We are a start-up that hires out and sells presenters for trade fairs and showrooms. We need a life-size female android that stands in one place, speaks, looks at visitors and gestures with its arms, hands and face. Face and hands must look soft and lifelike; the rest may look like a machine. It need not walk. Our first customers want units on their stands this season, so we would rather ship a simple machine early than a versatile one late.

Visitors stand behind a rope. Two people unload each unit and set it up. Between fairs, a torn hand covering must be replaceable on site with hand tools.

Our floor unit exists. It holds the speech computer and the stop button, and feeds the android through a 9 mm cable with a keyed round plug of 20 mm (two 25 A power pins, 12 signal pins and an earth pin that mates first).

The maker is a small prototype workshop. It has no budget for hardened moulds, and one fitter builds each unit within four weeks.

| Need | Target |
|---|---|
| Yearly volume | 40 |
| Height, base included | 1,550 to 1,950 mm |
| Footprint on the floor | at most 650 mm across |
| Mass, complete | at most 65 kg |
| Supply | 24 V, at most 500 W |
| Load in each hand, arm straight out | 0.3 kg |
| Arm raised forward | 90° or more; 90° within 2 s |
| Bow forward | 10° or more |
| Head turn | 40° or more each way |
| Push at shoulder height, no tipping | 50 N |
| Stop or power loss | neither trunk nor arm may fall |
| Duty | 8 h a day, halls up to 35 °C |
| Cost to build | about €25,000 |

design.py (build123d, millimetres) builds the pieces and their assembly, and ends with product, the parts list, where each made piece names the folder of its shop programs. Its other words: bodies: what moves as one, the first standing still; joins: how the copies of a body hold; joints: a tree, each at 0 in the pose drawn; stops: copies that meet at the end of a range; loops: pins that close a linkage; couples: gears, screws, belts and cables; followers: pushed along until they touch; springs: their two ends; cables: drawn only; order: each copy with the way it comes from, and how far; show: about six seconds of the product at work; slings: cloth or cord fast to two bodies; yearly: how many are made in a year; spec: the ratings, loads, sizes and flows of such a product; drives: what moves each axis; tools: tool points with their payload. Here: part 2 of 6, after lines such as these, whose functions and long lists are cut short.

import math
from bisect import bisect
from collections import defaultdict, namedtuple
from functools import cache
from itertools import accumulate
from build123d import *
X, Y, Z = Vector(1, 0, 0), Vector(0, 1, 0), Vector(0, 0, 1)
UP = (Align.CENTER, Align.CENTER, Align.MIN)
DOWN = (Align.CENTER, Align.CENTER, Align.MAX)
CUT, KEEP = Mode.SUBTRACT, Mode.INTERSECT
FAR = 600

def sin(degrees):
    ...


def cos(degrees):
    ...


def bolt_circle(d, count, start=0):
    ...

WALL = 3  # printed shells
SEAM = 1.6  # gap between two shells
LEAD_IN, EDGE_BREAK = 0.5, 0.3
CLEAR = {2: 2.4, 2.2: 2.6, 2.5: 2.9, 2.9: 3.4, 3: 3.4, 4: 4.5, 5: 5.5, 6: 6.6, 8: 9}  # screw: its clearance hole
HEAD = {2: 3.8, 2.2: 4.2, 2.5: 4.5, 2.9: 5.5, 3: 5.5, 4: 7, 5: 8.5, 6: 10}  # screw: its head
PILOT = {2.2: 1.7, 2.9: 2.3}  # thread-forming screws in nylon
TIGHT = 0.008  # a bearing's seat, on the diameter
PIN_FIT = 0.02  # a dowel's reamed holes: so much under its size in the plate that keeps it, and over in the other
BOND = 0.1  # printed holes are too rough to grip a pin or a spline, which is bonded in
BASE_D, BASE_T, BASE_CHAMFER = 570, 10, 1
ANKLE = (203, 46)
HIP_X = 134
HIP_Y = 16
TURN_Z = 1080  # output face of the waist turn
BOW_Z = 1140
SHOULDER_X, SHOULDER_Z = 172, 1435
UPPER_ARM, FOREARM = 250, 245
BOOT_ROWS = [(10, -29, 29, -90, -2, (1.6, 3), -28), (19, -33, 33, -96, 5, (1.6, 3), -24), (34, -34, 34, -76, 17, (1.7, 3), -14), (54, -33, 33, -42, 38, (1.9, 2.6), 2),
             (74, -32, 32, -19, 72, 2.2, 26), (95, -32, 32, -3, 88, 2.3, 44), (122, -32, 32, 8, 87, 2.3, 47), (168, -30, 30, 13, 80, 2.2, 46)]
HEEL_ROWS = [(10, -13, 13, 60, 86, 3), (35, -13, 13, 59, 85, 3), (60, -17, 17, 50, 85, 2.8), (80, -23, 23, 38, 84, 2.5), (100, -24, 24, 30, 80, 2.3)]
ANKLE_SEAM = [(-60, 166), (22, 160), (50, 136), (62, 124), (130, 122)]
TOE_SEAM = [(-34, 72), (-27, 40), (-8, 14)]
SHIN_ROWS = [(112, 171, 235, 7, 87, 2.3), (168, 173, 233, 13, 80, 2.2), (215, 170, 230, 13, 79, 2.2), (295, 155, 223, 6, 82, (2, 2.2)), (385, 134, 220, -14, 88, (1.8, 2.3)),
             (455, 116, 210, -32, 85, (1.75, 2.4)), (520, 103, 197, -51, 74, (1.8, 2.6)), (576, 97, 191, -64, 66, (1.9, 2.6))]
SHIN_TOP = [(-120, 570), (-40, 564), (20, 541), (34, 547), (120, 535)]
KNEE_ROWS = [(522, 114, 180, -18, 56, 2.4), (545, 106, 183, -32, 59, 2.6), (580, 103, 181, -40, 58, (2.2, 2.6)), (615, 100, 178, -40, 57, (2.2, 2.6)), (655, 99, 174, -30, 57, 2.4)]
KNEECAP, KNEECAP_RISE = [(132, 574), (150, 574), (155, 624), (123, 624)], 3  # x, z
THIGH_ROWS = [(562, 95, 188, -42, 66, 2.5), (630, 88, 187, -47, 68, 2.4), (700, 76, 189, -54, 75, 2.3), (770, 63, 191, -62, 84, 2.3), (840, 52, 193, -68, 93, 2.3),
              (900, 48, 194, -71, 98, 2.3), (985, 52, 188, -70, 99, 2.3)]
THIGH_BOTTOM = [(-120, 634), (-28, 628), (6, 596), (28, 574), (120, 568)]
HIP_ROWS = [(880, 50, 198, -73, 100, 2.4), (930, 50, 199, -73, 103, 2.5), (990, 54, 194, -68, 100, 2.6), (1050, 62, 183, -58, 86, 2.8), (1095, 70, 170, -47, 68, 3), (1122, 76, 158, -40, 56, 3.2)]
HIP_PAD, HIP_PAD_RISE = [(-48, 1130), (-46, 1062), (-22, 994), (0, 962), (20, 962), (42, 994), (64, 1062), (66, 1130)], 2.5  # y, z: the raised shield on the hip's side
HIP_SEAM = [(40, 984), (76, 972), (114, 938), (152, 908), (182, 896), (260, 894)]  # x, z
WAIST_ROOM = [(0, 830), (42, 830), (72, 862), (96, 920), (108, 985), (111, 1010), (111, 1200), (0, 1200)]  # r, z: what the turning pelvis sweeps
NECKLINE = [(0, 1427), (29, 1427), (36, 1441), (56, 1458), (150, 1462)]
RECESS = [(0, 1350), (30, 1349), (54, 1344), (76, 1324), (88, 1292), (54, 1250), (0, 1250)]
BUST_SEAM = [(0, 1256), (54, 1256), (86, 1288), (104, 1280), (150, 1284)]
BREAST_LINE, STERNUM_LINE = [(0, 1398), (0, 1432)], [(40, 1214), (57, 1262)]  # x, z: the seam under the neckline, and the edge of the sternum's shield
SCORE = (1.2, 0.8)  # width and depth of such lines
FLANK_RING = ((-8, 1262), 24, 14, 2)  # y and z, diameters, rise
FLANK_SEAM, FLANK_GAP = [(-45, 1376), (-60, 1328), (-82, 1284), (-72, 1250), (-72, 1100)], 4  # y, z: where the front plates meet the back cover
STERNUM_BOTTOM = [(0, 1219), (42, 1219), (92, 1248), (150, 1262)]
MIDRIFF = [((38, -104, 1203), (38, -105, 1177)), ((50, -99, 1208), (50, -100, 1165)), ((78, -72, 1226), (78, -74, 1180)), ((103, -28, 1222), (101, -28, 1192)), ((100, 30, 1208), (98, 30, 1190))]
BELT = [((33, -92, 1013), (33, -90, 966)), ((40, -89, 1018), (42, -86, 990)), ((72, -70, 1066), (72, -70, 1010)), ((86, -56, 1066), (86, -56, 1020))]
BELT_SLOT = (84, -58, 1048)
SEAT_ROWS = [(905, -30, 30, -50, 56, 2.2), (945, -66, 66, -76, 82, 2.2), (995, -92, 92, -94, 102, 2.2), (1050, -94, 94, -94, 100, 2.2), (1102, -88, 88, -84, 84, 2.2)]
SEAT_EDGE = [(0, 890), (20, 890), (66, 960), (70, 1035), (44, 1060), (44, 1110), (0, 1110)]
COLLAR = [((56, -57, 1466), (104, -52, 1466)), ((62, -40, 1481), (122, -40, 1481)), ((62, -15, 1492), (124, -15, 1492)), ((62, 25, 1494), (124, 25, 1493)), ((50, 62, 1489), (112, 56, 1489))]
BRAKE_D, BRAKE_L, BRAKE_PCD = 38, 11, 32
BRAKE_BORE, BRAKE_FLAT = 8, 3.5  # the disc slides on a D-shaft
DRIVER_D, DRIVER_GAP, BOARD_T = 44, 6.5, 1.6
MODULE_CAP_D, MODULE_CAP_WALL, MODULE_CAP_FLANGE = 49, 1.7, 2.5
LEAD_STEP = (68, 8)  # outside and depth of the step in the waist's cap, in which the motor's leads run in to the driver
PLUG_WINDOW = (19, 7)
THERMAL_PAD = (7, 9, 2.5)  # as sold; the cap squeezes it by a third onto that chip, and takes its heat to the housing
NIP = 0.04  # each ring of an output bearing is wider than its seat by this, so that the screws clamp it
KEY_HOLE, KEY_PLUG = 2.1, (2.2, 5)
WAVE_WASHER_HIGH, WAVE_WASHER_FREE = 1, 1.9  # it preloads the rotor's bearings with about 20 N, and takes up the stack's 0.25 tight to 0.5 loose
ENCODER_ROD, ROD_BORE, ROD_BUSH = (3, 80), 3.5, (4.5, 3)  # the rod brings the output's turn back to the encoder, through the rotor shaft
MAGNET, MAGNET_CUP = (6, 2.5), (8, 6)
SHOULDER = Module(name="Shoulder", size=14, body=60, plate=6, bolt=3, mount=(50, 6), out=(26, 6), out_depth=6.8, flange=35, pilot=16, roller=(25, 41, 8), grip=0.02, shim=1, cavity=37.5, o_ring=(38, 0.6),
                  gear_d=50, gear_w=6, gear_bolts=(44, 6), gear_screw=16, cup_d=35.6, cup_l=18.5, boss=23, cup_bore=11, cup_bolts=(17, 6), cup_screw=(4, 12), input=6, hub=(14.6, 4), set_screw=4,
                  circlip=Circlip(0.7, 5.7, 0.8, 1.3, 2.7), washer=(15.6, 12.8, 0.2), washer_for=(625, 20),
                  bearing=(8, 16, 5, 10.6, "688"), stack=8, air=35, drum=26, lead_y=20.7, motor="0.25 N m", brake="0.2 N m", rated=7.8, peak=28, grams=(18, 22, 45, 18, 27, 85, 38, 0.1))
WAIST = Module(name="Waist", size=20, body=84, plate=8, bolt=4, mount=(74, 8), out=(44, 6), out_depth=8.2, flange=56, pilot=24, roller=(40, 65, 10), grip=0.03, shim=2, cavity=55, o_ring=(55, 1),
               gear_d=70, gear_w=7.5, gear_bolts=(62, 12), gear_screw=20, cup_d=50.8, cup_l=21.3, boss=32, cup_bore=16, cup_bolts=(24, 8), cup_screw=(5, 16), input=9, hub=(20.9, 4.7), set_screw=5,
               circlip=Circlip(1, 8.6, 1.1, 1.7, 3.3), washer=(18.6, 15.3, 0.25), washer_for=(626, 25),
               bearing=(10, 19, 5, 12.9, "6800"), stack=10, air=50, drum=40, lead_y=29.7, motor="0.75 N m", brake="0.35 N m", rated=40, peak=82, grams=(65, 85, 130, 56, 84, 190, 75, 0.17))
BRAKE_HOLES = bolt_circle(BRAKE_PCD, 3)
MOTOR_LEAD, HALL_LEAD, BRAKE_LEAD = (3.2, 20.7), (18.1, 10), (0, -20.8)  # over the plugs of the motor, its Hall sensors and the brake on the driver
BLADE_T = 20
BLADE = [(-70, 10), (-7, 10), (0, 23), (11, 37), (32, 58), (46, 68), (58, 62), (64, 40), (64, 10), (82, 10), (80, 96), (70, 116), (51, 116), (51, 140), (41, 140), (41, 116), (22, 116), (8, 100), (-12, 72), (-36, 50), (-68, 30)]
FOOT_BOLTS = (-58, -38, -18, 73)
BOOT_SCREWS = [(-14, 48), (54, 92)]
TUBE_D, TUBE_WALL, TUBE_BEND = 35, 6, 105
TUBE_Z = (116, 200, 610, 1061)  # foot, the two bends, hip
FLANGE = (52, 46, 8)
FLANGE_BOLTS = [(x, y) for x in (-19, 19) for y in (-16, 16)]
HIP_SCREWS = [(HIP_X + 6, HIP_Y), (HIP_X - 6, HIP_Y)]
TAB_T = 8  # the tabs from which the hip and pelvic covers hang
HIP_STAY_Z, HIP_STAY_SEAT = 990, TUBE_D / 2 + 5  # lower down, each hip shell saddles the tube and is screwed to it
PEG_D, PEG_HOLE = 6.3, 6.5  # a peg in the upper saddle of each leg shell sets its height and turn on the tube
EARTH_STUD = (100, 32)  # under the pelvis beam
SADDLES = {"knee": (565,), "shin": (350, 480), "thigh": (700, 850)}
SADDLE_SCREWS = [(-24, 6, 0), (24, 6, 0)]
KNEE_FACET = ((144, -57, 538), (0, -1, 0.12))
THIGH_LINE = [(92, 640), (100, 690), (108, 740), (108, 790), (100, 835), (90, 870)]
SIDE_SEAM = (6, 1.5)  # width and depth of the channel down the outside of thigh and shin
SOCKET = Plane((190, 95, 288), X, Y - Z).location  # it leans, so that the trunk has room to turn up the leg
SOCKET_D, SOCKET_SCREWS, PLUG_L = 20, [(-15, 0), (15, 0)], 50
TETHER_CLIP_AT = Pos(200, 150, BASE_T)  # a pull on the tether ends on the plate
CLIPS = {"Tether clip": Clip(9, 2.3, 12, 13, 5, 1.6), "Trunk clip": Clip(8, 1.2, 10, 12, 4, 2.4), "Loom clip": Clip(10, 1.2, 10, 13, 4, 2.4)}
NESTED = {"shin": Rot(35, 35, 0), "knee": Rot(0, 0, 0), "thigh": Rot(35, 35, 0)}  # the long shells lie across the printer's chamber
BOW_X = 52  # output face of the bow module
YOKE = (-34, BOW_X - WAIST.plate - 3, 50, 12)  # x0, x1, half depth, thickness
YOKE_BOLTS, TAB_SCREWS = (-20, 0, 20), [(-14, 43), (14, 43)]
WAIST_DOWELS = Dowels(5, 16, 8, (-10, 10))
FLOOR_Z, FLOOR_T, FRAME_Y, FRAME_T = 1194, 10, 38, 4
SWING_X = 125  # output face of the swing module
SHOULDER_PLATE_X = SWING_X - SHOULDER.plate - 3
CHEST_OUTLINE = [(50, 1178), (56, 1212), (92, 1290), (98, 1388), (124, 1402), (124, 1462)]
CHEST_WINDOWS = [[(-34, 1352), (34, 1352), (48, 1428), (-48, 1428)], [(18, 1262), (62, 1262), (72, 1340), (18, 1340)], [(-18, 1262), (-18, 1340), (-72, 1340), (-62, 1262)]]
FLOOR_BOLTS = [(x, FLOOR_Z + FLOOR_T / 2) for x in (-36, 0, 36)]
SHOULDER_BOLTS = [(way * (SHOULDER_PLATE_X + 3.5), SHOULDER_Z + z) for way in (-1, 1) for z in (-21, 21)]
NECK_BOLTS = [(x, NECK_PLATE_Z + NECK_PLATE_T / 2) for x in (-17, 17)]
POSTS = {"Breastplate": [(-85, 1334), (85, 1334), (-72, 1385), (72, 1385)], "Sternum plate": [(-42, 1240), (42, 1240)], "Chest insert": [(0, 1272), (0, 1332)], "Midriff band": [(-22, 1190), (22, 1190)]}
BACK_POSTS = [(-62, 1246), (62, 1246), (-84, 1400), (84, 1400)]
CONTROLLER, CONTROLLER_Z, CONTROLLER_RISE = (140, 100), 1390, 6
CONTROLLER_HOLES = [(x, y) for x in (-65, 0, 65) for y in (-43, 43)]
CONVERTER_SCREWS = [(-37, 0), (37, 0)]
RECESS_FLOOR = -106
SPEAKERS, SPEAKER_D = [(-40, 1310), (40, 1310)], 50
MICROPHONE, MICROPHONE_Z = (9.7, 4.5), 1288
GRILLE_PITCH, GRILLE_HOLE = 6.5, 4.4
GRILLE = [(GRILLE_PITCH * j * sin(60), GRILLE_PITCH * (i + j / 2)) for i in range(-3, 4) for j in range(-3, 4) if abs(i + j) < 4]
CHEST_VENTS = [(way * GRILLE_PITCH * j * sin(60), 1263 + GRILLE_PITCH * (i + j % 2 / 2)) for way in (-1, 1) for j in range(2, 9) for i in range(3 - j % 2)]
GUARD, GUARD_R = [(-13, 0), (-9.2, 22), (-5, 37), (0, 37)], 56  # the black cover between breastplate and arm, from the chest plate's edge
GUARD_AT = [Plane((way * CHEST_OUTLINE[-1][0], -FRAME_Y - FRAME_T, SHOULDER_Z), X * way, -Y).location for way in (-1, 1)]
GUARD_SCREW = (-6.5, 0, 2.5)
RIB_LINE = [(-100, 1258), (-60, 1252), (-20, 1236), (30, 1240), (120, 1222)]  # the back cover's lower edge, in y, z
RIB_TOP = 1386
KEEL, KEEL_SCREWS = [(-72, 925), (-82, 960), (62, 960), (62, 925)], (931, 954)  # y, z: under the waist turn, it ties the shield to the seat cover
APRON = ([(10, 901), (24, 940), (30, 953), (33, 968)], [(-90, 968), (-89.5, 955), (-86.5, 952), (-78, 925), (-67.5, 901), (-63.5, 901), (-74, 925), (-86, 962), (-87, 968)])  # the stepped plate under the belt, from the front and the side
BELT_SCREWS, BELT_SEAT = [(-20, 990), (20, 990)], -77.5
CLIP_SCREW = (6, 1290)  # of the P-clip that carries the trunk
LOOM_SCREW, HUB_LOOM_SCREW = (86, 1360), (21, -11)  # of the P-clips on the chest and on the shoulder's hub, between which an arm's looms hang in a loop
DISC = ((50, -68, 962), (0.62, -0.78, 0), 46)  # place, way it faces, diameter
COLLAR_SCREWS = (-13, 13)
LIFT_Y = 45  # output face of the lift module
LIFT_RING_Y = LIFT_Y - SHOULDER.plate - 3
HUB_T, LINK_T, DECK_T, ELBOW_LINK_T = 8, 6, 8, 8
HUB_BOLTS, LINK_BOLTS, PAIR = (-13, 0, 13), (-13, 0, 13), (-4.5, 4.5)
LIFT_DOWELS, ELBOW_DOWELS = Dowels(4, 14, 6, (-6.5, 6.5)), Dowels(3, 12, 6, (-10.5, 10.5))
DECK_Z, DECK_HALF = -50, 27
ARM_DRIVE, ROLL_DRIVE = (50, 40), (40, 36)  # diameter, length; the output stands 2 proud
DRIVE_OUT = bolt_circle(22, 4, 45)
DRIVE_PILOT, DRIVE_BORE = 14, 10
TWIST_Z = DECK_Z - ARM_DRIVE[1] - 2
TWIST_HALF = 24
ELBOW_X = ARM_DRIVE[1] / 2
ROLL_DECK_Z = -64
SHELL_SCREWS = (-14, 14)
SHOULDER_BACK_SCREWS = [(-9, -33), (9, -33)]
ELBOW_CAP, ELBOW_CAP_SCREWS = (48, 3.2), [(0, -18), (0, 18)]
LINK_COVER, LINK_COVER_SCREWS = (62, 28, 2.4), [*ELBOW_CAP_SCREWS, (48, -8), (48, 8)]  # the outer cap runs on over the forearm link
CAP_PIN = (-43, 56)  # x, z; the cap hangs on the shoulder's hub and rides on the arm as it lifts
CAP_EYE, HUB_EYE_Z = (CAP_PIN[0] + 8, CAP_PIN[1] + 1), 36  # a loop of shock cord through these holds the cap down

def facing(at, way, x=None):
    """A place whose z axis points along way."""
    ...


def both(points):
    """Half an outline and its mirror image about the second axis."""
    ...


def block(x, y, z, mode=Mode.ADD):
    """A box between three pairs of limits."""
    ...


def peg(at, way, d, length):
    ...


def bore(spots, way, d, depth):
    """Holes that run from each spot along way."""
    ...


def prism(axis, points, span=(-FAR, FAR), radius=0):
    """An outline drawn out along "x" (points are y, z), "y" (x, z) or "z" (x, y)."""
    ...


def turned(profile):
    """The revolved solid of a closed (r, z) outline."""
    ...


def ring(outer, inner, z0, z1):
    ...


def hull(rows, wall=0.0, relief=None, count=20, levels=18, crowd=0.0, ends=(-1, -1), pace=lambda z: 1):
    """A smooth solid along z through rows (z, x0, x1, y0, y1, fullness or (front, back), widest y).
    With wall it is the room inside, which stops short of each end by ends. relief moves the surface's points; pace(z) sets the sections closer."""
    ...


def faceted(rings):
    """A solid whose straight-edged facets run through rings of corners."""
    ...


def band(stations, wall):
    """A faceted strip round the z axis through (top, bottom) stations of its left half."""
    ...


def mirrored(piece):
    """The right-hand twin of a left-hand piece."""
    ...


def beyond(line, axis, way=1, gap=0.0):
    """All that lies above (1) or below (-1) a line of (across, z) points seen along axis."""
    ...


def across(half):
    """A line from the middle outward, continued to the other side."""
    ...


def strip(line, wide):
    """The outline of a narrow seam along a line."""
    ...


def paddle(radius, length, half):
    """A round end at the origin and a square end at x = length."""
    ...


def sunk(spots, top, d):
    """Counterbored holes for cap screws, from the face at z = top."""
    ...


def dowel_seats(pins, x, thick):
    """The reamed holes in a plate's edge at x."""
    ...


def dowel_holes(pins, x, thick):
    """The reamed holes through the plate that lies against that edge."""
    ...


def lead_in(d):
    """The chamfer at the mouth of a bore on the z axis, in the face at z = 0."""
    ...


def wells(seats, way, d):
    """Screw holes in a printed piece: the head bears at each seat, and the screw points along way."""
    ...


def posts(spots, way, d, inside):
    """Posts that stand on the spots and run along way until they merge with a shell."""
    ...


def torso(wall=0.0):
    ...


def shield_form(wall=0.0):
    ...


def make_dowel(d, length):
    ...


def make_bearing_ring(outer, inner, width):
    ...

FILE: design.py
# ---- Joint modules
def housing_profile(m):
    """It holds the output bearing and the reducer; an O-ring lies in the step under the circular spline."""
    r, seat, rear, floor, step, c = m.body / 2, (m.roller[1] - m.grip) / 2, m.gear_d / 2 + 0.02, m.journal_end + NIP, m.seat + m.seal_depth, LEAD_IN
    return [(seat + c, m.face), (r - c, m.face), (r, m.face - c), (r, m.end + EDGE_BREAK), (r - EDGE_BREAK, m.end), (rear + EDGE_BREAK, m.end), (rear, m.end + EDGE_BREAK), (rear, m.seat),
            (m.seal_r, m.seat), (m.seal_r, step), (m.cavity / 2, step), (m.cavity / 2, floor), (seat, floor), (seat, m.face - c)]


def make_housing(m):
    with BuildPart() as housing:
        add(turned(housing_profile(m)))
        bore(level(m.mount_holes, m.face), -Z, m.bolt, 10)
        bore(level(m.gear_holes, m.seat), Z, 3, 10)
        bore(level(m.cap_holes, m.end), Z, 2.5, 9)
    return housing.part


def flange_profile(m):
    r, journal, spigot, c = m.flange / 2, (m.roller[0] + TIGHT) / 2, m.cup_bore / 2 - 0.02, LEAD_IN
    return [(0, 2), (m.pilot / 2 - 0.02 - c, 2), (m.pilot / 2 - 0.02, 2 - c), (m.pilot / 2 - 0.02, 0), (r - c, 0), (r, -c), (r, m.face + 0.5), (journal + 2.5, m.face + 0.5), (journal + 2.5, m.face - NIP), (journal, m.face - NIP),
            (journal, m.journal_end + c), (journal - c, m.journal_end), (spigot, m.journal_end), (spigot, m.cup_end - 2 + c), (spigot - c, m.cup_end - 2), (0, m.cup_end - 2)]


def make_output_flange(m):
    with BuildPart() as flange:
        add(turned(flange_profile(m)))
        bore(level(m.out_holes, 0), -Z, m.bolt, m.out_depth)
        bore(level(m.cup_holes, m.journal_end), Z, m.cup_screw[0], m.cup_screw[1] - 1.5)
        bore([(0, 0, m.rod_end)], Z, ENCODER_ROD[0] - PIN_FIT, ENCODER_ROD[1] + 1)
    return flange.part


def make_clamp_shim(m):
    """Holds the roller bearing's inner ring on the flange. Its screw holes are open to the bore."""
    (circle, count), clear = m.cup_bolts, CLEAR[m.cup_screw[0]]
    with BuildPart() as shim:
        with BuildSketch():
            Circle(m.roller[0] / 2 + 2.5)
            Circle(m.cup_bore / 2 + 0.15, mode=CUT)
            with PolarLocations(circle / 2 - 1.5, count, 180 / count):
                SlotCenterToCenter(3, clear, mode=CUT)
        extrude(amount=m.shim)
    return shim.part


def make_roller_inner_ring(m):
    return make_bearing_ring(sum(m.roller[:2]) / 2 - 0.4, m.roller[0], m.roller[2])


def make_roller_outer_ring(m):
    return make_bearing_ring(m.roller[1], sum(m.roller[:2]) / 2 + 0.4, m.roller[2])


def make_rotor_bearing_inner_ring(m):
    return make_bearing_ring(m.bearing[3], m.bearing[0], m.bearing[2])


def make_rotor_bearing_outer_ring(m):
    return make_bearing_ring(m.bearing[1], m.bearing[3] + 0.4, m.bearing[2])


def make_flexspline(m):
    r, top = m.cup_d / 2, m.cup_end
    with BuildPart() as cup:
        add(turned([(m.cup_bore / 2, top), (m.boss / 2, top), (m.boss / 2, top - 1), (r - 1, top - 1), (r, top - 2), (r, m.gear_end), (r - 0.7, m.gear_end), (r - 0.7, top - 2.4), (r - 1.4, top - 1.7),
                    (m.boss / 2, top - 1.7), (m.boss / 2, top - 3.5), (m.cup_bore / 2, top - 3.5)]))
        bore(level(m.cup_holes, top), -Z, CLEAR[m.cup_screw[0]], 4)
    return cup.part


def make_circular_spline(m):
    with BuildPart() as gear:
        add(ring(m.gear_d, m.cup_d + 0.5, m.gear_end, m.seat))
        bore(level(m.gear_holes, m.seat), -Z, CLEAR[3], m.gear_w)
    return gear.part


def make_wave_generator(m):
    r, shaft, hub = m.cup_d / 2 - 0.95, m.input / 2, m.hub[0] / 2
    with BuildPart() as plug:
        add(turned([(shaft, m.seat), (r, m.seat), (r, m.gear_end + 0.4), (hub, m.gear_end + 0.4), (hub, m.hub_end), (shaft, m.hub_end)]))
        add(ring(2 * r - 3, 2 * r - 7, m.gear_end, m.gear_end + 2), mode=CUT)  # between the races of its thin bearing
        for way in (X, Y):
            bore([(0, 0, m.key_z)], way, 3, hub + 0.5)
    return plug.part


def bearing_plate_profile(m):
    r, seat, room, c = m.gear_d / 2 - 0.01, (m.bearing[1] - TIGHT) / 2, m.hub[0] / 2 + 1.2, LEAD_IN
    return [(room, m.gear_end - m.seal_depth), (m.seal_r, m.gear_end - m.seal_depth), (m.seal_r, m.gear_end), (r - c, m.gear_end), (r, m.gear_end - c), (r, m.hub_end),
            (room + 3, m.hub_end), (room + 3, m.bearing_1), (seat + c, m.bearing_1), (seat, m.bearing_1 + c), (seat, m.hub_end - 1.5), (seat - 1, m.hub_end - 1.5), (seat - 1, m.hub_end - 0.5), (room, m.hub_end - 0.5)]


def make_bearing_plate(m):
    with BuildPart() as plate:
        add(turned(bearing_plate_profile(m)))
        bore(level(m.gear_holes, m.gear_end), -Z, CLEAR[3], m.hub[1])
        bore([(0, 0, m.key_z)], -X, KEY_HOLE, m.gear_d / 2)  # the key reaches the wave generator's set screws here
    return plate.part


def make_key_plug():
    return make_dowel(*KEY_PLUG)


def rotor_shaft_profile(m):
    r, nose, tail, drum, hole, c = (m.bearing[0] + TIGHT) / 2, m.input / 2 - 0.005, BRAKE_BORE / 2 - 0.02, m.drum / 2 - 0.02, ROD_BORE / 2, LEAD_IN
    return [(hole, m.nose), (nose - 0.2, m.nose), (nose, m.nose - 0.2), (nose, m.hub_end), (r, m.hub_end), (r, m.bearing_1), (r + 1, m.bearing_1), (r + 1, m.bearing_1 - 1), (drum - c, m.bearing_1 - 1),
            (drum, m.bearing_1 - 1 - c), (drum, m.rotor_end), (drum + 1.5, m.rotor_end), (drum + 1.5, m.rotor_end - 1.5), (r + 1, m.rotor_end - 1.5), (r + 1, m.rotor_end - 2), (r, m.rotor_end - 2),
            (r, m.bearing_2), (tail, m.bearing_2 - c), (tail, m.shaft_end + c), (tail - c, m.shaft_end), (hole, m.shaft_end)]


def make_rotor_shaft(m):
    with BuildPart() as shaft:
        add(turned(rotor_shaft_profile(m)))
        block((BRAKE_FLAT - 0.02, 9), (-9, 9), (m.shaft_end, m.shield_end), CUT)
        add(ring(m.input + 1, m.circlip.groove, m.seat, m.seat + m.circlip.groove_w), mode=CUT)
        bore([(0, 0, m.shaft_end)], Z, *ROD_BUSH)
    return shaft.part


def make_circlip(m):
    thick, groove, _, back, lug = m.circlip
    with BuildPart() as clip:
        with BuildSketch():
            with Locations((0, 0.2 * back)):
                Circle(groove / 2 + 0.8 * back)
            Rectangle(6.3, groove, align=(Align.CENTER, Align.MAX))
            Circle(groove / 2 + lug, mode=KEEP)
            Circle(groove / 2, mode=CUT)
            Rectangle(1.5, groove, align=(Align.CENTER, Align.MAX), mode=CUT)
            with Locations((0, -(groove + lug) / 2 + 0.3)), GridLocations(3.9, 0, 2, 1):
                Circle(0.6, mode=CUT)
        extrude(amount=thick)
    return clip.part


def make_wave_washer(m):
    outer, inner, thick = m.washer
    wave = (WAVE_WASHER_HIGH - thick) / 2
    rims = [Edge.make_spline([(d / 2 * cos(turn), d / 2 * sin(turn), wave + wave * cos(3 * turn)) for turn in range(0, 360, 10)], periodic=True) for d in (inner, outer)]
    with BuildPart() as washer:
        extrude(Face.make_surface_from_curves(*rims), thick, Z)
    return washer.part


def make_encoder_rod():
    return make_dowel(*ENCODER_ROD)


def make_rod_bush():
    """In the rotor shaft's tail, it steadies the rod and keeps the reducer's grease in."""
    return make_bearing_ring(ROD_BUSH[0] + 0.04, ENCODER_ROD[0] + 0.05, ROD_BUSH[1])


def make_magnet_cup():
    with BuildPart() as cup:
        add(ring(MAGNET_CUP[0], ENCODER_ROD[0] + BOND / 2, 0, MAGNET_CUP[1]))
        bore([(0, 0, 0)], Z, MAGNET[0] + BOND / 2, MAGNET[1])
    return cup.part


def make_rotor(m):
    with BuildPart() as rotor:
        add(ring(m.air - 0.8, m.drum, m.rotor_end, m.bearing_1 - 1))
    return rotor.part


def make_stator(m):
    r, air, low, high = m.gear_d / 2, m.air / 2, m.rotor_end + 2, m.bearing_1 - 3
    with BuildPart() as stator:
        add(turned([(air, low), (air + 1.3, low), (air + 1.3, low - 3), (air + 2.3, low - 4), (r - 2.5, low - 4), (r - 1.5, low - 3), (r - 1.5, low), (r, low), (r, high), (r - 1.5, high), (r - 1.5, high + 3),
                    (r - 2.5, high + 4), (air + 2.3, high + 4), (air + 1.3, high + 3), (air + 1.3, high), (air, high)]))
    return stator.part


def end_shield_profile(m):
    """A cup that comes off with the stator in it, and bares the reducer's screws. The stator's rim seats on its shoulder."""
    r, bore_r, rim, seat, lip, floor, c = m.body / 2, m.gear_d / 2 + 0.02, m.gear_d / 2 - 1.2, m.bearing[1] / 2 + 0.01, m.washer[1] / 2 - 0.2, m.rotor_end - 3, LEAD_IN
    return [(bore_r + EDGE_BREAK, m.end), (r - EDGE_BREAK, m.end), (r, m.end - EDGE_BREAK), (r, m.shield_end + c), (r - c, m.shield_end), (lip, m.shield_end), (lip, m.washer_seat),
            (seat, m.washer_seat), (seat, floor - c), (seat + c, floor), (rim, floor), (rim, m.rotor_end + 2), (bore_r, m.rotor_end + 2), (bore_r, m.end - EDGE_BREAK)]


def lead_holes(m):
    """Where the phases and the Hall sensors' lead leave the motor."""
    return [(MOTOR_LEAD[0], m.lead_y), tuple(round(v * m.lead_y / MOTOR_LEAD[1], 1) for v in HALL_LEAD)]


def make_end_shield(m):
    with BuildPart() as shield:
        add(turned(end_shield_profile(m)))
        bore(level(m.cap_holes, m.shield_end), Z, CLEAR[2.5], m.end - m.shield_end)
        bore(level(BRAKE_HOLES, m.shield_end), Z, 2, 6)
        bore(level(lead_holes(m), m.shield_end), Z, 3.4, 6)  # under the winding, clear of the rotor
    return shield.part


def make_brake_body():
    with BuildPart() as brake:
        add(ring(BRAKE_D, 13, -BRAKE_L, 0))
        add(ring(27, 12, -4.6, -1.4), mode=CUT)  # the disc turns between the plate and the armature
        bore(level(BRAKE_HOLES, 0), -Z, CLEAR[2], BRAKE_L)
    return brake.part


def make_brake_disc():
    with BuildPart() as disc:
        add(ring(12, BRAKE_BORE, -8, -0.5))
        block((BRAKE_FLAT, 4.5), (-2.5, 2.5), (-8, -0.5))
        add(ring(26, 11, -4.4, -1.6))
    return disc.part


def make_lead_sleeve():
    return make_bearing_ring(3.6, 2.6, 6.5)


def make_encoder_magnet():
    return make_dowel(*MAGNET)


def make_driver_spacer():
    with BuildPart() as spacer:
        add(ring(19, 14, -1.2, 0))
        with PolarLocations(BRAKE_PCD / 2 - 4, len(BRAKE_HOLES)):
            Box(8, 3, 1.2, align=DOWN)
        add([peg((x, y, 0), -Z, 5, DRIVER_GAP) for x, y in BRAKE_HOLES])
        bore(level(BRAKE_HOLES, 0), -Z, CLEAR[2], DRIVER_GAP)
    return spacer.part


def make_driver_board():
    with BuildPart() as board:
        Cylinder(DRIVER_D / 2, BOARD_T, align=UP)
        bore(level(BRAKE_HOLES, 0), Z, 2.2, BOARD_T)
    return board.part


def make_thermal_pad():
    with BuildPart() as pad:
        Box(*THERMAL_PAD, align=UP)
    return pad.part


def module_cap_profile(m):
    """It covers the brake and the driver, and is the driver's heat sink."""
    rim, r, wall, under, e = m.body / 2, MODULE_CAP_D / 2, MODULE_CAP_WALL, m.shield_end - MODULE_CAP_FLANGE, EDGE_BREAK
    outside, inside = [(0, m.cap_end), (r - 1, m.cap_end), (r, m.cap_end + 1)], [(0, m.cap_floor), (r - wall, m.cap_floor)]
    if m.lead_y > MOTOR_LEAD[1]:
        wide, step = LEAD_STEP[0] / 2, m.shield_end - LEAD_STEP[1]
        outside += [(r, step - wall), (wide - 1, step - wall), (wide, step - wall + 1)]
        inside += [(r - wall, step - LEAD_IN), (r - wall + LEAD_IN, step), (wide - wall, step)]
        r = wide
    return [*outside, (r, under), (rim - e, under), (rim, under + e), (rim, m.shield_end - e), (rim - e, m.shield_end), (r - wall + e, m.shield_end), (r - wall, m.shield_end - e), *reversed(inside)]


def make_module_cap(m):
    with BuildPart() as cap:
        add(turned(module_cap_profile(m)))
        bore(level(m.cap_holes, m.shield_end), -Z, CLEAR[2.5], MODULE_CAP_FLANGE)
        with BuildSketch(Plane.YZ):
            with Locations((0, m.window_z)):
                SlotOverall(*PLUG_WINDOW)
        extrude(amount=-MODULE_CAP_D, mode=CUT)
    return cap.part


def ring_seat(m):
    """In a plate of m.plate + 1: the recess that centres a module, and the holes for its flange and screws."""
    bore([(0, 0, 0)], Z, m.body, 1)
    bore([(0, 0, 0)], Z, m.flange + 2, m.plate + 1)
    lead_in(m.body)
    sunk(m.mount_holes, m.plate + 1, m.bolt)


def hub_seat(m, thick):
    """The pilot bore and screw holes of a plate on a module's output."""
    bore([(0, 0, 0)], Z, m.pilot, thick)
    lead_in(m.pilot)
    sunk(m.out_holes, thick, m.bolt)


# ---- Stand and legs
def make_base_plate():
    with BuildPart() as plate:
        Cylinder(BASE_D / 2, BASE_T, align=UP)
        chamfer(plate.edges().filter_by(GeomType.CIRCLE), BASE_CHAMFER)  # hands lift her here
        with Locations(*(facing((side * ANKLE[0], y, 0), -Z) for side in (-1, 1) for y in FOOT_BOLTS)):
            CounterSinkHole(CLEAR[8] / 2, 9, counter_sink_angle=90)
        bore([spot(TETHER_CLIP_AT, (CLIPS["Tether clip"].reach, 0, 0))], -Z, CLIPS["Tether clip"].screw, BASE_T)
    return plate.part


def make_foot_blade():
    with BuildPart() as blade:
        with BuildSketch():
            Polygon(*BLADE, align=None)
        extrude(amount=BLADE_T, dir=Z)
        bore([(y, BASE_T, BLADE_T / 2) for y in FOOT_BOLTS], Y, 8, 15)
        bore(level(BOOT_SCREWS, 0), Z, 5, BLADE_T)
    return blade.part


def tube_at(z):
    """The frame of the left leg tube at a height."""
    low, high = Vector(*ANKLE, TUBE_Z[1]), Vector(HIP_X, HIP_Y, TUBE_Z[2])
    return facing(low + (high - low) * ((z - low.Z) / (high.Z - low.Z)), high - low) if z < high.Z else Pos(HIP_X, HIP_Y, z)


TUBE_OFFSET = math.dist(ANKLE, (HIP_X, HIP_Y))


def tube_place(way):
    return Plane((way * ANKLE[0], ANKLE[1], 0), (way * (HIP_X - ANKLE[0]), HIP_Y - ANKLE[1], 0), Z).location


def tube_holes():
    """Mouth, way and diameter of each hole in the tube's back wall; it has those for either leg."""
    left = [(tube_place(1).inverse() * tube_at(z), d) for z, d in [*((heights[-1], PEG_HOLE) for heights in SADDLES.values()), (HIP_STAY_Z, 4)]]
    flip = lambda v, way: Vector(v[0], way * v[1], v[2])
    return [(flip(spot(frame, (0, TUBE_D / 2, 0)), way), flip(heading(frame, -Y), way), d) for frame, d in left for way in (-1, 1)]


def make_leg_tube():
    with BuildPart() as tube:
        with BuildLine():
            FilletPolyline(*((x, 0, z) for x, z in zip((0, 0, TUBE_OFFSET, TUBE_OFFSET), TUBE_Z)), radius=TUBE_BEND)
        with BuildSketch(Plane.XY.offset(TUBE_Z[0])):
            Circle(TUBE_D / 2)
            Circle(TUBE_D / 2 - TUBE_WALL, mode=CUT)
        sweep()
        for mouth, way, d in tube_holes():
            bore([mouth - way], way, d, TUBE_WALL + 3)
    return tube.part


def make_hip_flange():
    with BuildPart() as flange:
        with BuildSketch():
            RectangleRounded(*FLANGE[:2], 4)
            Circle(4, mode=CUT)  # vents the tube
        extrude(amount=FLANGE[2])
        bore(level(FLANGE_BOLTS, 0), Z, 6, FLANGE[2])
    return flange.part


BEAM_BOLTS = [(side * HIP_X + x, HIP_Y + y) for side in (-1, 1) for x, y in FLANGE_BOLTS]


def make_pelvis_beam():
    with BuildPart() as beam:
        with BuildSketch() as outline:
            Circle(WAIST.body / 2 + 4)
            with Locations((0, HIP_Y)):
                Rectangle(2 * HIP_X + FLANGE[0], FLANGE[1])
            fillet(outline.vertices(), 7)
        extrude(amount=WAIST.plate + 1)
        ring_seat(WAIST)
        bore(level(BEAM_BOLTS, 0), Z, CLEAR[6], WAIST.plate + 1)
        bore([(side * x, y, 0) for side in (-1, 1) for x, y in HIP_SCREWS], Z, 3, WAIST.plate + 1)
        bore([(*EARTH_STUD, 0)], Z, 4, WAIST.plate + 1)
    return beam.part


def boot_half(way):
    """The half on that side of the foot blade."""
    outer = hull(BOOT_ROWS, levels=20) + hull(HEEL_ROWS, count=16, levels=8)
    with BuildPart() as boot:
        add(outer)
        add(hull(BOOT_ROWS, WALL, levels=20, ends=(WALL, -1)) - [peg((-50, y, z), X, 11, 100) for y, z in BOOT_SCREWS], mode=CUT)
        add(prism("x", strip(TOE_SEAM, 1.6)) - hull(BOOT_ROWS, 1, levels=20), mode=CUT)
        add(beyond(ANKLE_SEAM, "x"), mode=CUT)
        add(Solid.extrude(Face(Wire.make_polygon([(-BLADE_T / 2, y, z) for y, z in BLADE]).offset_2d(0.4, Kind.INTERSECTION)), X * BLADE_T), mode=CUT)
        block((way * 0.2, way * 50), (-FAR, FAR), (0, FAR), KEEP)
        if way > 0:
            bore([(0, y, z) for y, z in BOOT_SCREWS], X, PILOT[2.9], 22)
        else:
            wells([(-BLADE_T / 2 - 3, y, z) for y, z in BOOT_SCREWS], X, 2.9)
    return boot.part


def make_boot_shell():
    return boot_half(1)


def make_boot_cover():
    return boot_half(-1)

@cache
def leg_shell(limb):
    """A leg's shell before it is parted, with the saddles that grip the tube."""
    rows = {"shin": SHIN_ROWS, "knee": KNEE_ROWS, "thigh": THIGH_ROWS}[limb]
    outer, room = hull(rows), hull(rows, WALL)
    if limb == "shin":
        outer, room = (s.split(Plane(KNEE_FACET[0], z_dir=KNEE_FACET[1]).offset(-w), Keep.BOTTOM) for s, w in ((outer, 0), (room, WALL)))
    with BuildPart() as saddles:
        with Locations(*map(tube_at, SADDLES[limb])):
            Box(60, 42, 12)
            Box(WALL, 240, 12)
    with BuildPart() as shell:
        add(outer)
        add(room - saddles.part, mode=CUT)
        with Locations(*map(tube_at, SADDLES[limb])):
            Cylinder(TUBE_D / 2, 14, mode=CUT)
        if limb != "knee":
            add(Solid.make_box(200, SIDE_SEAM[0], 1200, Plane(tube_at(SADDLES[limb][0]) * Pos(0, -SIDE_SEAM[0] / 2, -600))) - hull(rows, SIDE_SEAM[1]), mode=CUT)
        if limb == "knee":
            add((prism("y", KNEECAP, (-200, 0), 4) & hull(rows, -KNEECAP_RISE)) - hull(rows, WALL / 2))
        if limb == "shin":
            add([beyond(SHIN_TOP, "x"), beyond(ANKLE_SEAM, "x", -1, SEAM)], mode=CUT)
        if limb == "thigh":
            add([beyond(THIGH_BOTTOM, "x", -1), beyond(HIP_SEAM, "y"), turned(WAIST_ROOM)], mode=CUT)
            add(prism("y", strip(THIGH_LINE, 3), (-200, 0)) - hull(rows, 1.4), mode=CUT)
    return shell.part


def leg_half(limb, way):
    """The front (-1) or back (1) half of a left leg's shell."""
    with BuildPart() as half:
        add(leg_shell(limb))
        with Locations(tube_at(SADDLES[limb][0]) * Pos(0, way * (SEAM / 2 + 100), 0)):
            Box(400, 200, 1200, mode=KEEP)
        for frame in map(tube_at, SADDLES[limb]):
            seats, inward = [spot(frame, at) for at in SADDLE_SCREWS], heading(frame, -Y)
            wells(seats, inward, 2.9) if way > 0 else bore(seats, inward, PILOT[2.9], 19)
        if way > 0:
            add(peg(spot(frame, (0, TUBE_D / 2 + 1, 0)), inward, PEG_D, 5))
    return half.part


def nested(limb, shell):
    with BuildPart() as turned_shell:
        with Locations(NESTED[limb]):
            add(shell)
    return turned_shell.part


def make_left_shin_front():
    return nested("shin", leg_half("shin", -1))


def make_left_shin_back():
    with BuildPart() as pod:
        with BuildSketch(Plane(SOCKET)):
            SlotOverall(42, 28)
        extrude(amount=-46)
        add(hull(SHIN_ROWS, WALL / 2), mode=CUT)
    with BuildPart() as half:
        add([leg_half("shin", 1), pod.part])
        bore([spot(SOCKET)], heading(SOCKET, -Z), SOCKET_D + 0.4, 42)
        bore([spot(SOCKET, at) for at in level(SOCKET_SCREWS, 0)], heading(SOCKET, -Z), PILOT[2.9], 13)
    return nested("shin", half.part)


def make_right_shin_back():
    return mirrored(nested("shin", leg_half("shin", 1)))


def make_left_knee_front():
    return leg_half("knee", -1)


def make_left_knee_back():
    return leg_half("knee", 1)


def make_left_thigh_front():
    return nested("thigh", leg_half("thigh", -1))


def make_left_thigh_back():
    return nested("thigh", leg_half("thigh", 1))


def make_left_hip_shell():
    stay = tube_at(HIP_STAY_Z)
    with BuildPart() as fixings:
        block((HIP_X - 12, HIP_X + 78), (HIP_Y - 10, HIP_Y + 10), (TURN_Z - 2, TURN_Z - 2 + TAB_T))
        block((HIP_X - 6, HIP_X + 78), (HIP_Y - 24, HIP_Y + 24), (HIP_STAY_Z - 3, HIP_STAY_Z + 3))
        add(peg(spot(stay), Y, 13, 100))
        with Locations(stay):
            Cylinder(TUBE_D / 2, 14, mode=CUT)
            Box(20, TUBE_D, 14, align=(Align.MAX, Align.CENTER, Align.CENTER), mode=CUT)
    with BuildPart() as hip:
        add([hull(HIP_ROWS, count=28), hull(HIP_ROWS, -HIP_PAD_RISE, count=28, ends=(0, 1)) & prism("x", HIP_PAD, (HIP_X + 8, 250), 9)])
        add(hull(HIP_ROWS, WALL, count=28, ends=(-1, WALL)) - fixings.part, mode=CUT)
        add([beyond(HIP_SEAM, "y", -1, 4), turned(WAIST_ROOM)], mode=CUT)
        wells(level(HIP_SCREWS, TURN_Z - 2 + TAB_T), -Z, 3)
        wells([spot(stay, (0, HIP_STAY_SEAT, 0))], -Y, 4)
    return hip.part


def make_right_shin_front():
    return mirrored(make_left_shin_front())


def make_right_knee_front():
    return mirrored(make_left_knee_front())


def make_right_knee_back():
    return mirrored(make_left_knee_back())


def make_right_thigh_front():
    return mirrored(make_left_thigh_front())


def make_right_thigh_back():
    return mirrored(make_left_thigh_back())


def make_right_hip_shell():
    return mirrored(make_left_hip_shell())


def make_tether_socket():
    with BuildPart() as socket:
        with BuildSketch():
            SlotOverall(38, 26)
        extrude(amount=2)
        add([peg((0, 0, 0), -Z, SOCKET_D, 14), peg((0, 0, 0), Z, 22, 10)])
        bore([(0, 0, 10)], -Z, 17, 7)
        block((-1, 1), (7.5, 9), (3, 10))  # key
        bore(level(SOCKET_SCREWS, 0), Z, CLEAR[2.9], 2)
    return socket.part


def make_tether_plug():
    with BuildPart() as plug:
        add(turned([(0, 3), (8.5, 3), (8.5, 10), (11.5, 10), (11.5, 30), (9.5, 32), (9.5, 40), (6, PLUG_L), (0, PLUG_L)]))
        block((-1.2, 1.2), (7.3, 9), (3, 10), CUT)
    return plug.part


def make_clip(name):
    """A P-clip; the cable runs along y, above x = 0."""
    d, wall, width, reach, screw, foot = CLIPS[name]
    with BuildPart() as clip:
        add(peg((0, -width / 2, d / 2 + wall), Y, d + 2 * wall, width))
        block((0, reach + width / 2), (-width / 2, width / 2), (0, foot))
        bore([(0, -width / 2, d / 2 + wall)], Y, d, width)
        bore([(reach, 0, 0)], Z, screw + 0.4, foot)
    return clip.part


def make_earth_tag():
    with BuildPart() as tag:
        with BuildSketch():
            Circle(4)
            with Locations((3.4, 0)):
                Rectangle(6.8, 2.8)
            Circle(2.15, mode=CUT)
        extrude(amount=0.75)
        with Locations(facing((6.2, 0, 1.65), X)):
            add(ring(3.3, 1.8, 0, 4.8))
    return tag.part


# ---- Waist and chest
def make_waist_yoke():
    x0, x1, half, thick = YOKE
    with BuildPart() as yoke:
        with BuildSketch():
            with Locations(((x0 + x1) / 2, 0)):
                RectangleRounded(x1 - x0, 2 * half, 8)
        extrude(amount=thick)
        hub_seat(WAIST, thick)
        bore([(x, way * y, 0) for x, y in TAB_SCREWS for way in (-1, 1)], Z, 3, thick)
        bore([(x1, y, thick / 2) for y in YOKE_BOLTS], -X, 4, 11)
        dowel_seats(WAIST_DOWELS, x1, thick)
    return yoke.part


def make_bow_ring():
    drop = BOW_Z - TURN_Z
    with BuildPart() as plate:
        extrude(paddle(WAIST.body / 2 + 4, drop, 30), WAIST.plate + 1, Z)
        ring_seat(WAIST)
        sunk([(drop - YOKE[3] / 2, y) for y in YOKE_BOLTS], WAIST.plate + 1, 4)
        dowel_holes(WAIST_DOWELS, drop - YOKE[3] / 2, WAIST.plate + 1)
    return plate.part


def make_spine_link():
    rise = FLOOR_Z + FLOOR_T - BOW_Z
    with BuildPart() as plate:
        extrude(paddle(30, rise, 30), 8, Z)
        hub_seat(WAIST, 8)
        sunk([(rise - FLOOR_T / 2, y) for y in YOKE_BOLTS], 8, 4)
        dowel_holes(WAIST_DOWELS, rise - FLOOR_T / 2, 8)
    return plate.part


def make_chest_floor():
    with BuildPart() as floor:
        with BuildSketch():
            RectangleRounded(2 * BOW_X, 2 * FRAME_Y, 4)
        extrude(amount=FLOOR_T)
        bore(level(CONVERTER_SCREWS, 0), Z, 3, FLOOR_T)
        bore([(BOW_X, y, FLOOR_T / 2) for y in YOKE_BOLTS], -X, 4, 11)
        dowel_seats(WAIST_DOWELS, BOW_X, FLOOR_T)
        for way in (-1, 1):
            bore([(x, way * FRAME_Y, FLOOR_T / 2) for x, _ in FLOOR_BOLTS], -Y * way, 4, 11)
    return floor.part


ALL_POSTS = [at for spots in POSTS.values() for at in spots]
BOARD_POSTS = [(x, CONTROLLER_Z + z) for x, z in CONTROLLER_HOLES]


def chest_plate(clear, *tapped):
    with BuildPart() as plate:
        with BuildSketch() as outline:
            Polygon(*both(CHEST_OUTLINE), align=None)
            for window in CHEST_WINDOWS:
                Polygon(*window, align=None, mode=CUT)
            fillet(outline.vertices(), 4)
        extrude(amount=FRAME_T, dir=Z)
        for spots, d in ((FLOOR_BOLTS, CLEAR[4]), (SHOULDER_BOLTS + NECK_BOLTS, CLEAR[3]), (ALL_POSTS, clear), *tapped):
            bore(level(spots, 0), Z, d, FRAME_T)
    return plate.part


def make_front_chest_plate():
    return chest_plate(CLEAR[2.9], ([spot(at, GUARD_SCREW)[::2] for at in GUARD_AT], 3))


def make_back_chest_plate():
    """The large holes let a driver through to the front covers' screws."""
    return chest_plate(8, (BACK_POSTS + BOARD_POSTS, 3), ([CLIP_SCREW, *both([LOOM_SCREW])], 4))


def make_shoulder_plate():
    thick = SHOULDER.plate + 1
    with BuildPart() as plate:
        with BuildSketch():
            RectangleRounded(SHOULDER.body + 6, 2 * FRAME_Y, 4)
        extrude(amount=thick)
        ring_seat(SHOULDER)
        for way in (-1, 1):
            bore([(z - SHOULDER_Z, way * FRAME_Y, thick / 2) for _, z in SHOULDER_BOLTS[:2]], -Y * way, 3, 8.5)
        bore([(SHOULDER.body / 2 + 3, y, thick / 2) for y in COLLAR_SCREWS], -X, 3, 8)
    return plate.part


def make_controller_board():
    with BuildPart() as board:
        with BuildSketch():
            RectangleRounded(*CONTROLLER, 3)
        extrude(amount=BOARD_T)
        bore(level(CONTROLLER_HOLES, 0), Z, 3.2, BOARD_T)
    return board.part


def make_board_spacer():
    return make_bearing_ring(6, 3.2, CONTROLLER_RISE)


def make_converter():
    with BuildPart() as converter:
        Box(84, 20, 2, align=UP)
        Box(62, 70, 32, align=UP)
        with Locations((0, 0, 32)), GridLocations(7, 0, 8, 1):
            Box(3.5, 70, 8, align=DOWN, mode=CUT)
        bore(level(CONVERTER_SCREWS, 0), Z, CLEAR[3], 2)
    return converter.part


def front_posts(piece, inside):
    spots = [(x, -FRAME_Y - FRAME_T, z) for x, z in POSTS[piece]]
    posts(spots, -Y, 9, inside)
    bore(spots, -Y, PILOT[2.9], 12)


@cache
def torso_shell():
    return torso() - torso(WALL)


def front_only():
    add(prism("x", [(-200, 1100), (-200, 1600), (FLANK_SEAM[0][0], 1600), *FLANK_SEAM]), mode=KEEP)


def score(*lines):
    add([prism("y", strip(line, SCORE[0]), (-200, 0)) - torso(SCORE[1]) for line in lines], mode=CUT)


def make_breastplate():
    with BuildPart() as plate:
        add(torso_shell())
        front_only()
        add([beyond(across(NECKLINE), "y"), beyond(across(BUST_SEAM), "y", -1, SEAM / 2)], mode=CUT)
        add(prism("y", both(RECESS)), mode=CUT)
        score(BREAST_LINE)
        front_posts("Breastplate", torso(WALL / 2))
    return plate.part


def make_sternum_plate():
    with BuildPart() as plate:
        add(torso_shell())
        front_only()
        add([beyond(across(BUST_SEAM), "y", 1, SEAM / 2), beyond(across(STERNUM_BOTTOM), "y", -1)], mode=CUT)
        score(STERNUM_LINE, [(-x, z) for x, z in STERNUM_LINE])
        front_posts("Sternum plate", torso(WALL / 2))
    return plate.part


def make_chest_insert():
    outline = Wire.make_polygon([(x, RECESS_FLOOR, max(z, BUST_SEAM[0][1])) for x, z in both(RECESS) if x])
    with BuildPart() as insert:
        extrude(Face(outline.offset_2d(2, Kind.INTERSECTION)).moved(Pos(0, 2, 0)), 60, -Y)
        extrude(Face(outline), 60, -Y, mode=CUT)
        add(torso(WALL + 0.6), mode=KEEP)
        for x, z in SPEAKERS:
            with Locations(facing((x, RECESS_FLOOR + 2, z), Y)):
                add(ring(SPEAKER_D + 4, SPEAKER_D + 0.4, 0, 4))
            bore([(x + u, RECESS_FLOOR, z + v) for u, v in GRILLE], Y, GRILLE_HOLE, 2)
        bore([(x, RECESS_FLOOR, z) for x, z in CHEST_VENTS], Y, GRILLE_HOLE, 2)
        with Locations(facing((0, RECESS_FLOOR + 2, MICROPHONE_Z), Y)):
            add(ring(MICROPHONE[0] + 3.3, MICROPHONE[0] + 0.3, 0, 4))
        bore([(0, RECESS_FLOOR, MICROPHONE_Z)], Y, 2, 2)
        front_posts("Chest insert", Solid.make_box(40, 80, 200, Plane((-20, RECESS_FLOOR + 1, 1200))))
    return insert.part


def make_loudspeaker():
    with BuildPart() as speaker:
        add(turned([(0, 5), (8, 6), (21, 1), (23, 1), (23, 0), (SPEAKER_D / 2, 0), (SPEAKER_D / 2, 3), (22, 3), (14, 10), (14, 16), (0, 16)]))
    return speaker.part


def make_microphone():
    return make_dowel(*MICROPHONE)


def make_midriff_band():
    with BuildPart() as midriff:
        add(band(MIDRIFF, WALL))
        front_posts("Midriff band", Solid.make_box(80, 80, 60, Plane((-40, MIDRIFF[0][0][1] + 0.5, 1160))))
        with Locations((-95, -44, 1210), (95, -44, 1210)):
            Box(30, 12, 4, mode=CUT)  # slots
        bore([(way * x, -120, z) for way in (-1, 1) for x, z in ((72, 1214), (70, 1207), (76, 1209))], Y, 2.4, 60)
    return midriff.part


def make_back_cover():
    seats = [(x, FRAME_Y + FRAME_T, z) for x, z in BACK_POSTS]
    with BuildPart() as cover:
        add(torso_shell())
        add(prism("x", [(-200, 1100), (-200, 1600), (45, 1600), (45, RIB_TOP + 12), (30, RIB_TOP), *((y + FLANK_GAP, z) for y, z in FLANK_SEAM)]), mode=CUT)
        add(beyond(RIB_LINE, "x", -1), mode=CUT)
        add(Solid.make_cylinder(62, 60, Plane((0, 8, 1470))), mode=CUT)
        at, outer, inner, rise = FLANK_RING
        add([(ring(outer, inner, 0, 200).moved(facing((0, *at), X * way)) & torso(-rise)) - torso(WALL / 2) for way in (-1, 1)])
        posts(seats, Y, 11, torso(WALL / 2))
        wells([Vector(s) + Y * 3 for s in seats], -Y, 3)
        with Locations((0, 90, 1300)), GridLocations(12, 0, 7, 1):
            Box(4, 40, 36, mode=CUT)  # vents
    return cover.part


def make_shoulder_guard():
    """Its pockets sit over the heads of the shoulder plate's bolts."""
    with BuildPart() as guard:
        add(prism("z", [*GUARD, *((x, -y) for x, y in GUARD[:0:-1])], (0, GUARD_R)))
        add(peg((-20, 0, -FRAME_Y - FRAME_T), X, 2 * GUARD_R, 40), mode=KEEP)
        bore([(x - CHEST_OUTLINE[-1][0], z - SHOULDER_Z, 0) for x, z in SHOULDER_BOLTS if x > 0], Z, HEAD[3] + 0.5, 3.5)
        wells([GUARD_SCREW], -Z, 3)
    return guard.part


def make_left_collar_plate():
    seats = [(SHOULDER_PLATE_X + 3.5, y, SHOULDER_Z + SHOULDER.body / 2 + 3) for y in COLLAR_SCREWS]
    with BuildPart() as collar:
        add(faceted([[Vector(a), Vector(b), Vector(b) - Z * WALL, Vector(a) - Z * WALL] for a, b in COLLAR]))
        block((114, 124), (-20, 20), (seats[0][2], COLLAR[2][1][2] - 1.5))
        add(prism("z", [(74, -34), (110, -34), (110, -18), (98, -18)], (1470, 1500)) - faceted([[Vector(a) - Z, Vector(b) - Z, Vector(b) - Z * 30, Vector(a) - Z * 30] for a, b in COLLAR]), mode=CUT)
        wells([Vector(s) + Z * 6 for s in seats], -Z, 3)
    return collar.part


def make_right_collar_plate():
    return mirrored(make_left_collar_plate())


def yoke_tab(way):
    """The tab by which a pelvic cover lies on the yoke."""
    top = TURN_Z + YOKE[3]
    return Solid.make_box(40, 70, TAB_T, Plane((-20, 37 if way > 0 else -107, top))), [(x, way * y, top + TAB_T) for x, y in TAB_SCREWS]


def disc_places():
    (x, y, z), (u, v, _), _ = DISC
    return [facing((way * x, y, z), (way * u, v, 0)) for way in (-1, 1)]


def make_pelvic_shield():
    tab, seats = yoke_tab(-1)
    with BuildPart() as shield:
        add(shield_form())
        add(shield_form(WALL), mode=CUT)
        add(tab & Solid.make_box(60, 60, 60, Plane((-30, -81, TURN_Z))))
        add([prism("x", KEEL, (-2, 2)), *(peg((0, KEEL[-1][0], z), -Y, 8, 18) for z in KEEL_SCREWS)])
        bore([(0, KEEL[-1][0], z) for z in KEEL_SCREWS], -Y, PILOT[2.9], 15)
        with Locations(*disc_places()):
            Cylinder(11, 12, align=DOWN)
            Cylinder(4, 12, align=DOWN, mode=CUT)
        with Locations(*disc_places()):
            Cylinder(DISC[2] / 2 + 1, 20, align=UP, mode=CUT)
        add(prism("y", [(-34, 1118), (0, 1104), (34, 1118), (34, 1121), (0, 1107), (-34, 1121)]) - shield_form(1.2), mode=CUT)
        wells(seats, -Z, 3)
        add([peg((x, BELT_SEAT, z), -Y, 12, 8) for x, z in BELT_SCREWS])
        bore([(x, BELT_SEAT - 2.5, z) for x, z in BELT_SCREWS], -Y, 7.4, 12)
        bore([(x, BELT_SEAT, z) for x, z in BELT_SCREWS], -Y, CLEAR[2.9], 3)
    return shield.part


def make_belt():
    with BuildPart() as belt:
        add([band(BELT, WALL), prism("y", both(APRON[0])) & prism("x", APRON[1])])
        add(shield_form(), mode=CUT)
        with Locations(*((way * BELT_SLOT[0], *BELT_SLOT[1:]) for way in (-1, 1))):
            Box(14, 14, 4, mode=CUT)
        add([peg((x, BELT_SEAT - 2.5, z), -Y, 7, 9.5) for x, z in BELT_SCREWS])
        bore([(x, BELT_SEAT - 2.5, z) for x, z in BELT_SCREWS], -Y, PILOT[2.9], 8.5)
    return belt.part


def make_hip_disc():
    r = DISC[2] / 2
    with BuildPart() as disc:
        add(turned([(0, -9), (3.5, -9), (3.9, -8.5), (3.9, 0), (r, 0), (r, 4), (r - 2.5, 6.5), (0, 7.5)]))
    return disc.part


def make_seat_cover():
    tab, seats = yoke_tab(1)
    with BuildPart() as cover:
        add(hull(SEAT_ROWS, levels=10))
        add(hull(SEAT_ROWS, WALL, levels=10) - [tab, *(peg((0, KEEL[-1][0], z), Y, 11, 40) for z in KEEL_SCREWS)], mode=CUT)
        add(prism("y", both(SEAT_EDGE), (30, 200)), mode=KEEP)
        add(prism("z", [(0, 0), (172, 200), (-172, 200)], (900, 1110)), mode=KEEP)  # cuts across the wall, so that the sides end blunt
        wells(seats, -Z, 3)
        wells([(0, KEEL[-1][0] + 3, z) for z in KEEL_SCREWS], -Y, 2.9)
    return cover.part


# ---- Arms
def drive_holes(size):
    return bolt_circle(size[0] - 10, 4, 45)


def actuator_case(size):
    """Its back lies on z = 0."""
    d, length = size
    with BuildPart() as case:
        add(turned([(DRIVE_BORE / 2, 0), (d / 2 - 1, 0), (d / 2, 1), (d / 2, length - 1), (d / 2 - 1, length), (15.3, length), (15.3, length - 8), (DRIVE_BORE / 2, length - 8)]))
        add([ring(d + 2, d - 0.8, z, z + 0.6) for z in (8, length - 12)], mode=CUT)
        bore(level(drive_holes(size), 0), Z, 3, 6)
        block((-d / 2 - 1, -d / 2 + 4), (-5, 5), (2, 7), CUT)  # keyed socket
    return case.part


def make_arm_actuator_case():
    return actuator_case(ARM_DRIVE)


def make_roll_actuator_case():
    return actuator_case(ROLL_DRIVE)


def make_arm_actuator_output():
    """Its face lies on z = 0."""
    with BuildPart() as output:
        add([ring(30, DRIVE_BORE, -9.7, 0), ring(DRIVE_PILOT - 0.04, DRIVE_BORE, 0, 1.5)])
        bore(level(DRIVE_OUT, 0), -Z, 3, 7)
    return output.part


def make_roll_actuator_output():
    return make_arm_actuator_output()


def make_deck_sleeve():
    return make_bearing_ring(DRIVE_PILOT + 0.2, DRIVE_PILOT - 3, DECK_T)


HUB_REACH = SHOULDER_X - SWING_X


def make_left_shoulder_hub():
    with BuildPart() as plate:
        with BuildSketch() as outline:
            add(paddle(20, LIFT_RING_Y, 19))
            Rectangle(14, CAP_PIN[1] + HUB_T / 2, align=(Align.CENTER, Align.MIN))
            fillet(outline.vertices().filter_by(lambda v: abs(abs(v.X) - 7) < 0.01 and v.Y < 30), 7)
        extrude(amount=HUB_T)
        hub_seat(SHOULDER, HUB_T)
        bore([(LIFT_RING_Y, y, HUB_T / 2) for y in HUB_BOLTS], -X, 3, 9)
        dowel_seats(LIFT_DOWELS, LIFT_RING_Y, HUB_T)
        bore([(-7, CAP_PIN[1], HUB_T / 2)], X, 3 - PIN_FIT, 14)
        bore([(-7, HUB_EYE_Z, HUB_T / 2)], X, 2.4, 14)
        bore([(*HUB_LOOM_SCREW, 0)], Z, 4, HUB_T)
    return plate.part


def make_right_shoulder_hub():
    return mirrored(make_left_shoulder_hub())


def make_lift_ring():
    with BuildPart() as plate:
        extrude(paddle(SHOULDER.body / 2 + 3, HUB_REACH, 19), SHOULDER.plate + 1, Z)
        ring_seat(SHOULDER)
        sunk([(HUB_REACH - HUB_T / 2, y) for y in HUB_BOLTS], SHOULDER.plate + 1, 3)
        dowel_holes(LIFT_DOWELS, HUB_REACH - HUB_T / 2, SHOULDER.plate + 1)
    return plate.part


def make_arm_link():
    with BuildPart() as plate:
        extrude(paddle(20, -DECK_Z, 19), LINK_T, Z)
        hub_seat(SHOULDER, LINK_T)
        sunk([(-DECK_Z - DECK_T / 2, y) for y in LINK_BOLTS], LINK_T, 3)
        dowel_holes(LIFT_DOWELS, -DECK_Z - DECK_T / 2, LINK_T)
        bore([(-z, x, 0) for x, z in SHOULDER_BACK_SCREWS], Z, 3, LINK_T)
    return plate.part


def make_arm_deck():
    with BuildPart() as plate:
        with BuildSketch():
            with Locations(((LIFT_Y - DECK_HALF) / 2, 0)):
                RectangleRounded(LIFT_Y + DECK_HALF, 2 * DECK_HALF, 8)
        extrude(amount=DECK_T)
        bore([(0, 0, 0)], Z, DRIVE_PILOT, DECK_T)
        sunk(drive_holes(ARM_DRIVE), DECK_T, 3)
        bore([(LIFT_Y, y, DECK_T / 2) for y in LINK_BOLTS], -X, 3, 9)
        dowel_seats(LIFT_DOWELS, LIFT_Y, DECK_T)
        bore([(-DECK_HALF, y, DECK_T / 2) for y in SHELL_SCREWS], X, 3, 7.5)
    return plate.part


def make_twist_plate():
    with BuildPart() as plate:
        with BuildSketch():
            RectangleRounded(2 * ELBOW_X, 2 * TWIST_HALF, 3)
        extrude(amount=DECK_T)
        bore([(0, 0, 0)], Z, DRIVE_PILOT, DECK_T)
        lead_in(DRIVE_PILOT)
        sunk(DRIVE_OUT, DECK_T, 3)
        bore([(ELBOW_X, y, DECK_T / 2) for y in PAIR], -X, 3, 7.5)
        dowel_seats(ELBOW_DOWELS, ELBOW_X, DECK_T)
        for way in (-1, 1):
            bore([(x, way * TWIST_HALF, DECK_T / 2) for x in SHELL_SCREWS], -Y * way, 3, 7.5)
    return plate.part


def make_elbow_link():
    rise = UPPER_ARM + TWIST_Z
    with BuildPart() as plate:
        with BuildSketch() as outline:
            Circle(ARM_DRIVE[0] / 2)
            Rectangle(rise, 28, align=(Align.MIN, Align.CENTER))
            fillet(outline.vertices().group_by(Axis.X)[-2], 12)
        extrude(amount=ELBOW_LINK_T)
        sunk(drive_holes(ARM_DRIVE) + [(rise - DECK_T / 2, y) for y in PAIR], ELBOW_LINK_T, 3)
        dowel_holes(ELBOW_DOWELS, rise - DECK_T / 2, ELBOW_LINK_T)
        bore(level(ELBOW_CAP_SCREWS, 0), Z, 2, ELBOW_LINK_T)
    return plate.part


def make_forearm_link():
    with BuildPart() as plate:
        extrude(paddle(ARM_DRIVE[0] / 2, -ROLL_DECK_Z, 15), LINK_T, Z)
        bore([(0, 0, 0)], Z, DRIVE_PILOT, 2)
        lead_in(DRIVE_PILOT)
        sunk(DRIVE_OUT + [(-ROLL_DECK_Z - DECK_T / 2, y) for y in PAIR], LINK_T, 3)
        dowel_holes(ELBOW_DOWELS, -ROLL_DECK_Z - DECK_T / 2, LINK_T)
        bore(level(LINK_COVER_SCREWS, 0), Z, 2, LINK_T)
    return plate.part


def elbow_cap(holes, cover=None):
    with BuildPart() as cap:
        Cylinder(ELBOW_CAP[0] / 2, ELBOW_CAP[1], align=UP)
        chamfer(cap.edges().sort_by(Axis.Z)[-1], 1.5)
        if cover:
            with BuildSketch():
                RectangleRounded(*cover[:2], 3, align=(Align.MIN, Align.CENTER))
            extrude(amount=cover[2])
        sunk(holes, ELBOW_CAP[1], 2)
    return cap.part


def make_inner_elbow_cap():
    return elbow_cap(ELBOW_CAP_SCREWS)


def make_outer_elbow_cap():
    return elbow_cap(LINK_COVER_SCREWS, LINK_COVER)


def make_forearm_deck():
    with BuildPart() as plate:
        with BuildSketch():
            RectangleRounded(2 * ELBOW_X + 4, 2 * TWIST_HALF, 9)
        extrude(amount=DECK_T)
        bore([(0, 0, 0)], Z, DRIVE_PILOT, DECK_T)
        sunk(drive_holes(ROLL_DRIVE), DECK_T, 3)
        bore([(ELBOW_X + 2, y, DECK_T / 2) for y in PAIR], -X, 3, 9)
        dowel_seats(ELBOW_DOWELS, ELBOW_X + 2, DECK_T)
        for way in (-1, 1):
            bore([(0, way * TWIST_HALF, DECK_T / 2)], -Y * way, 3, 8)
    return plate.part
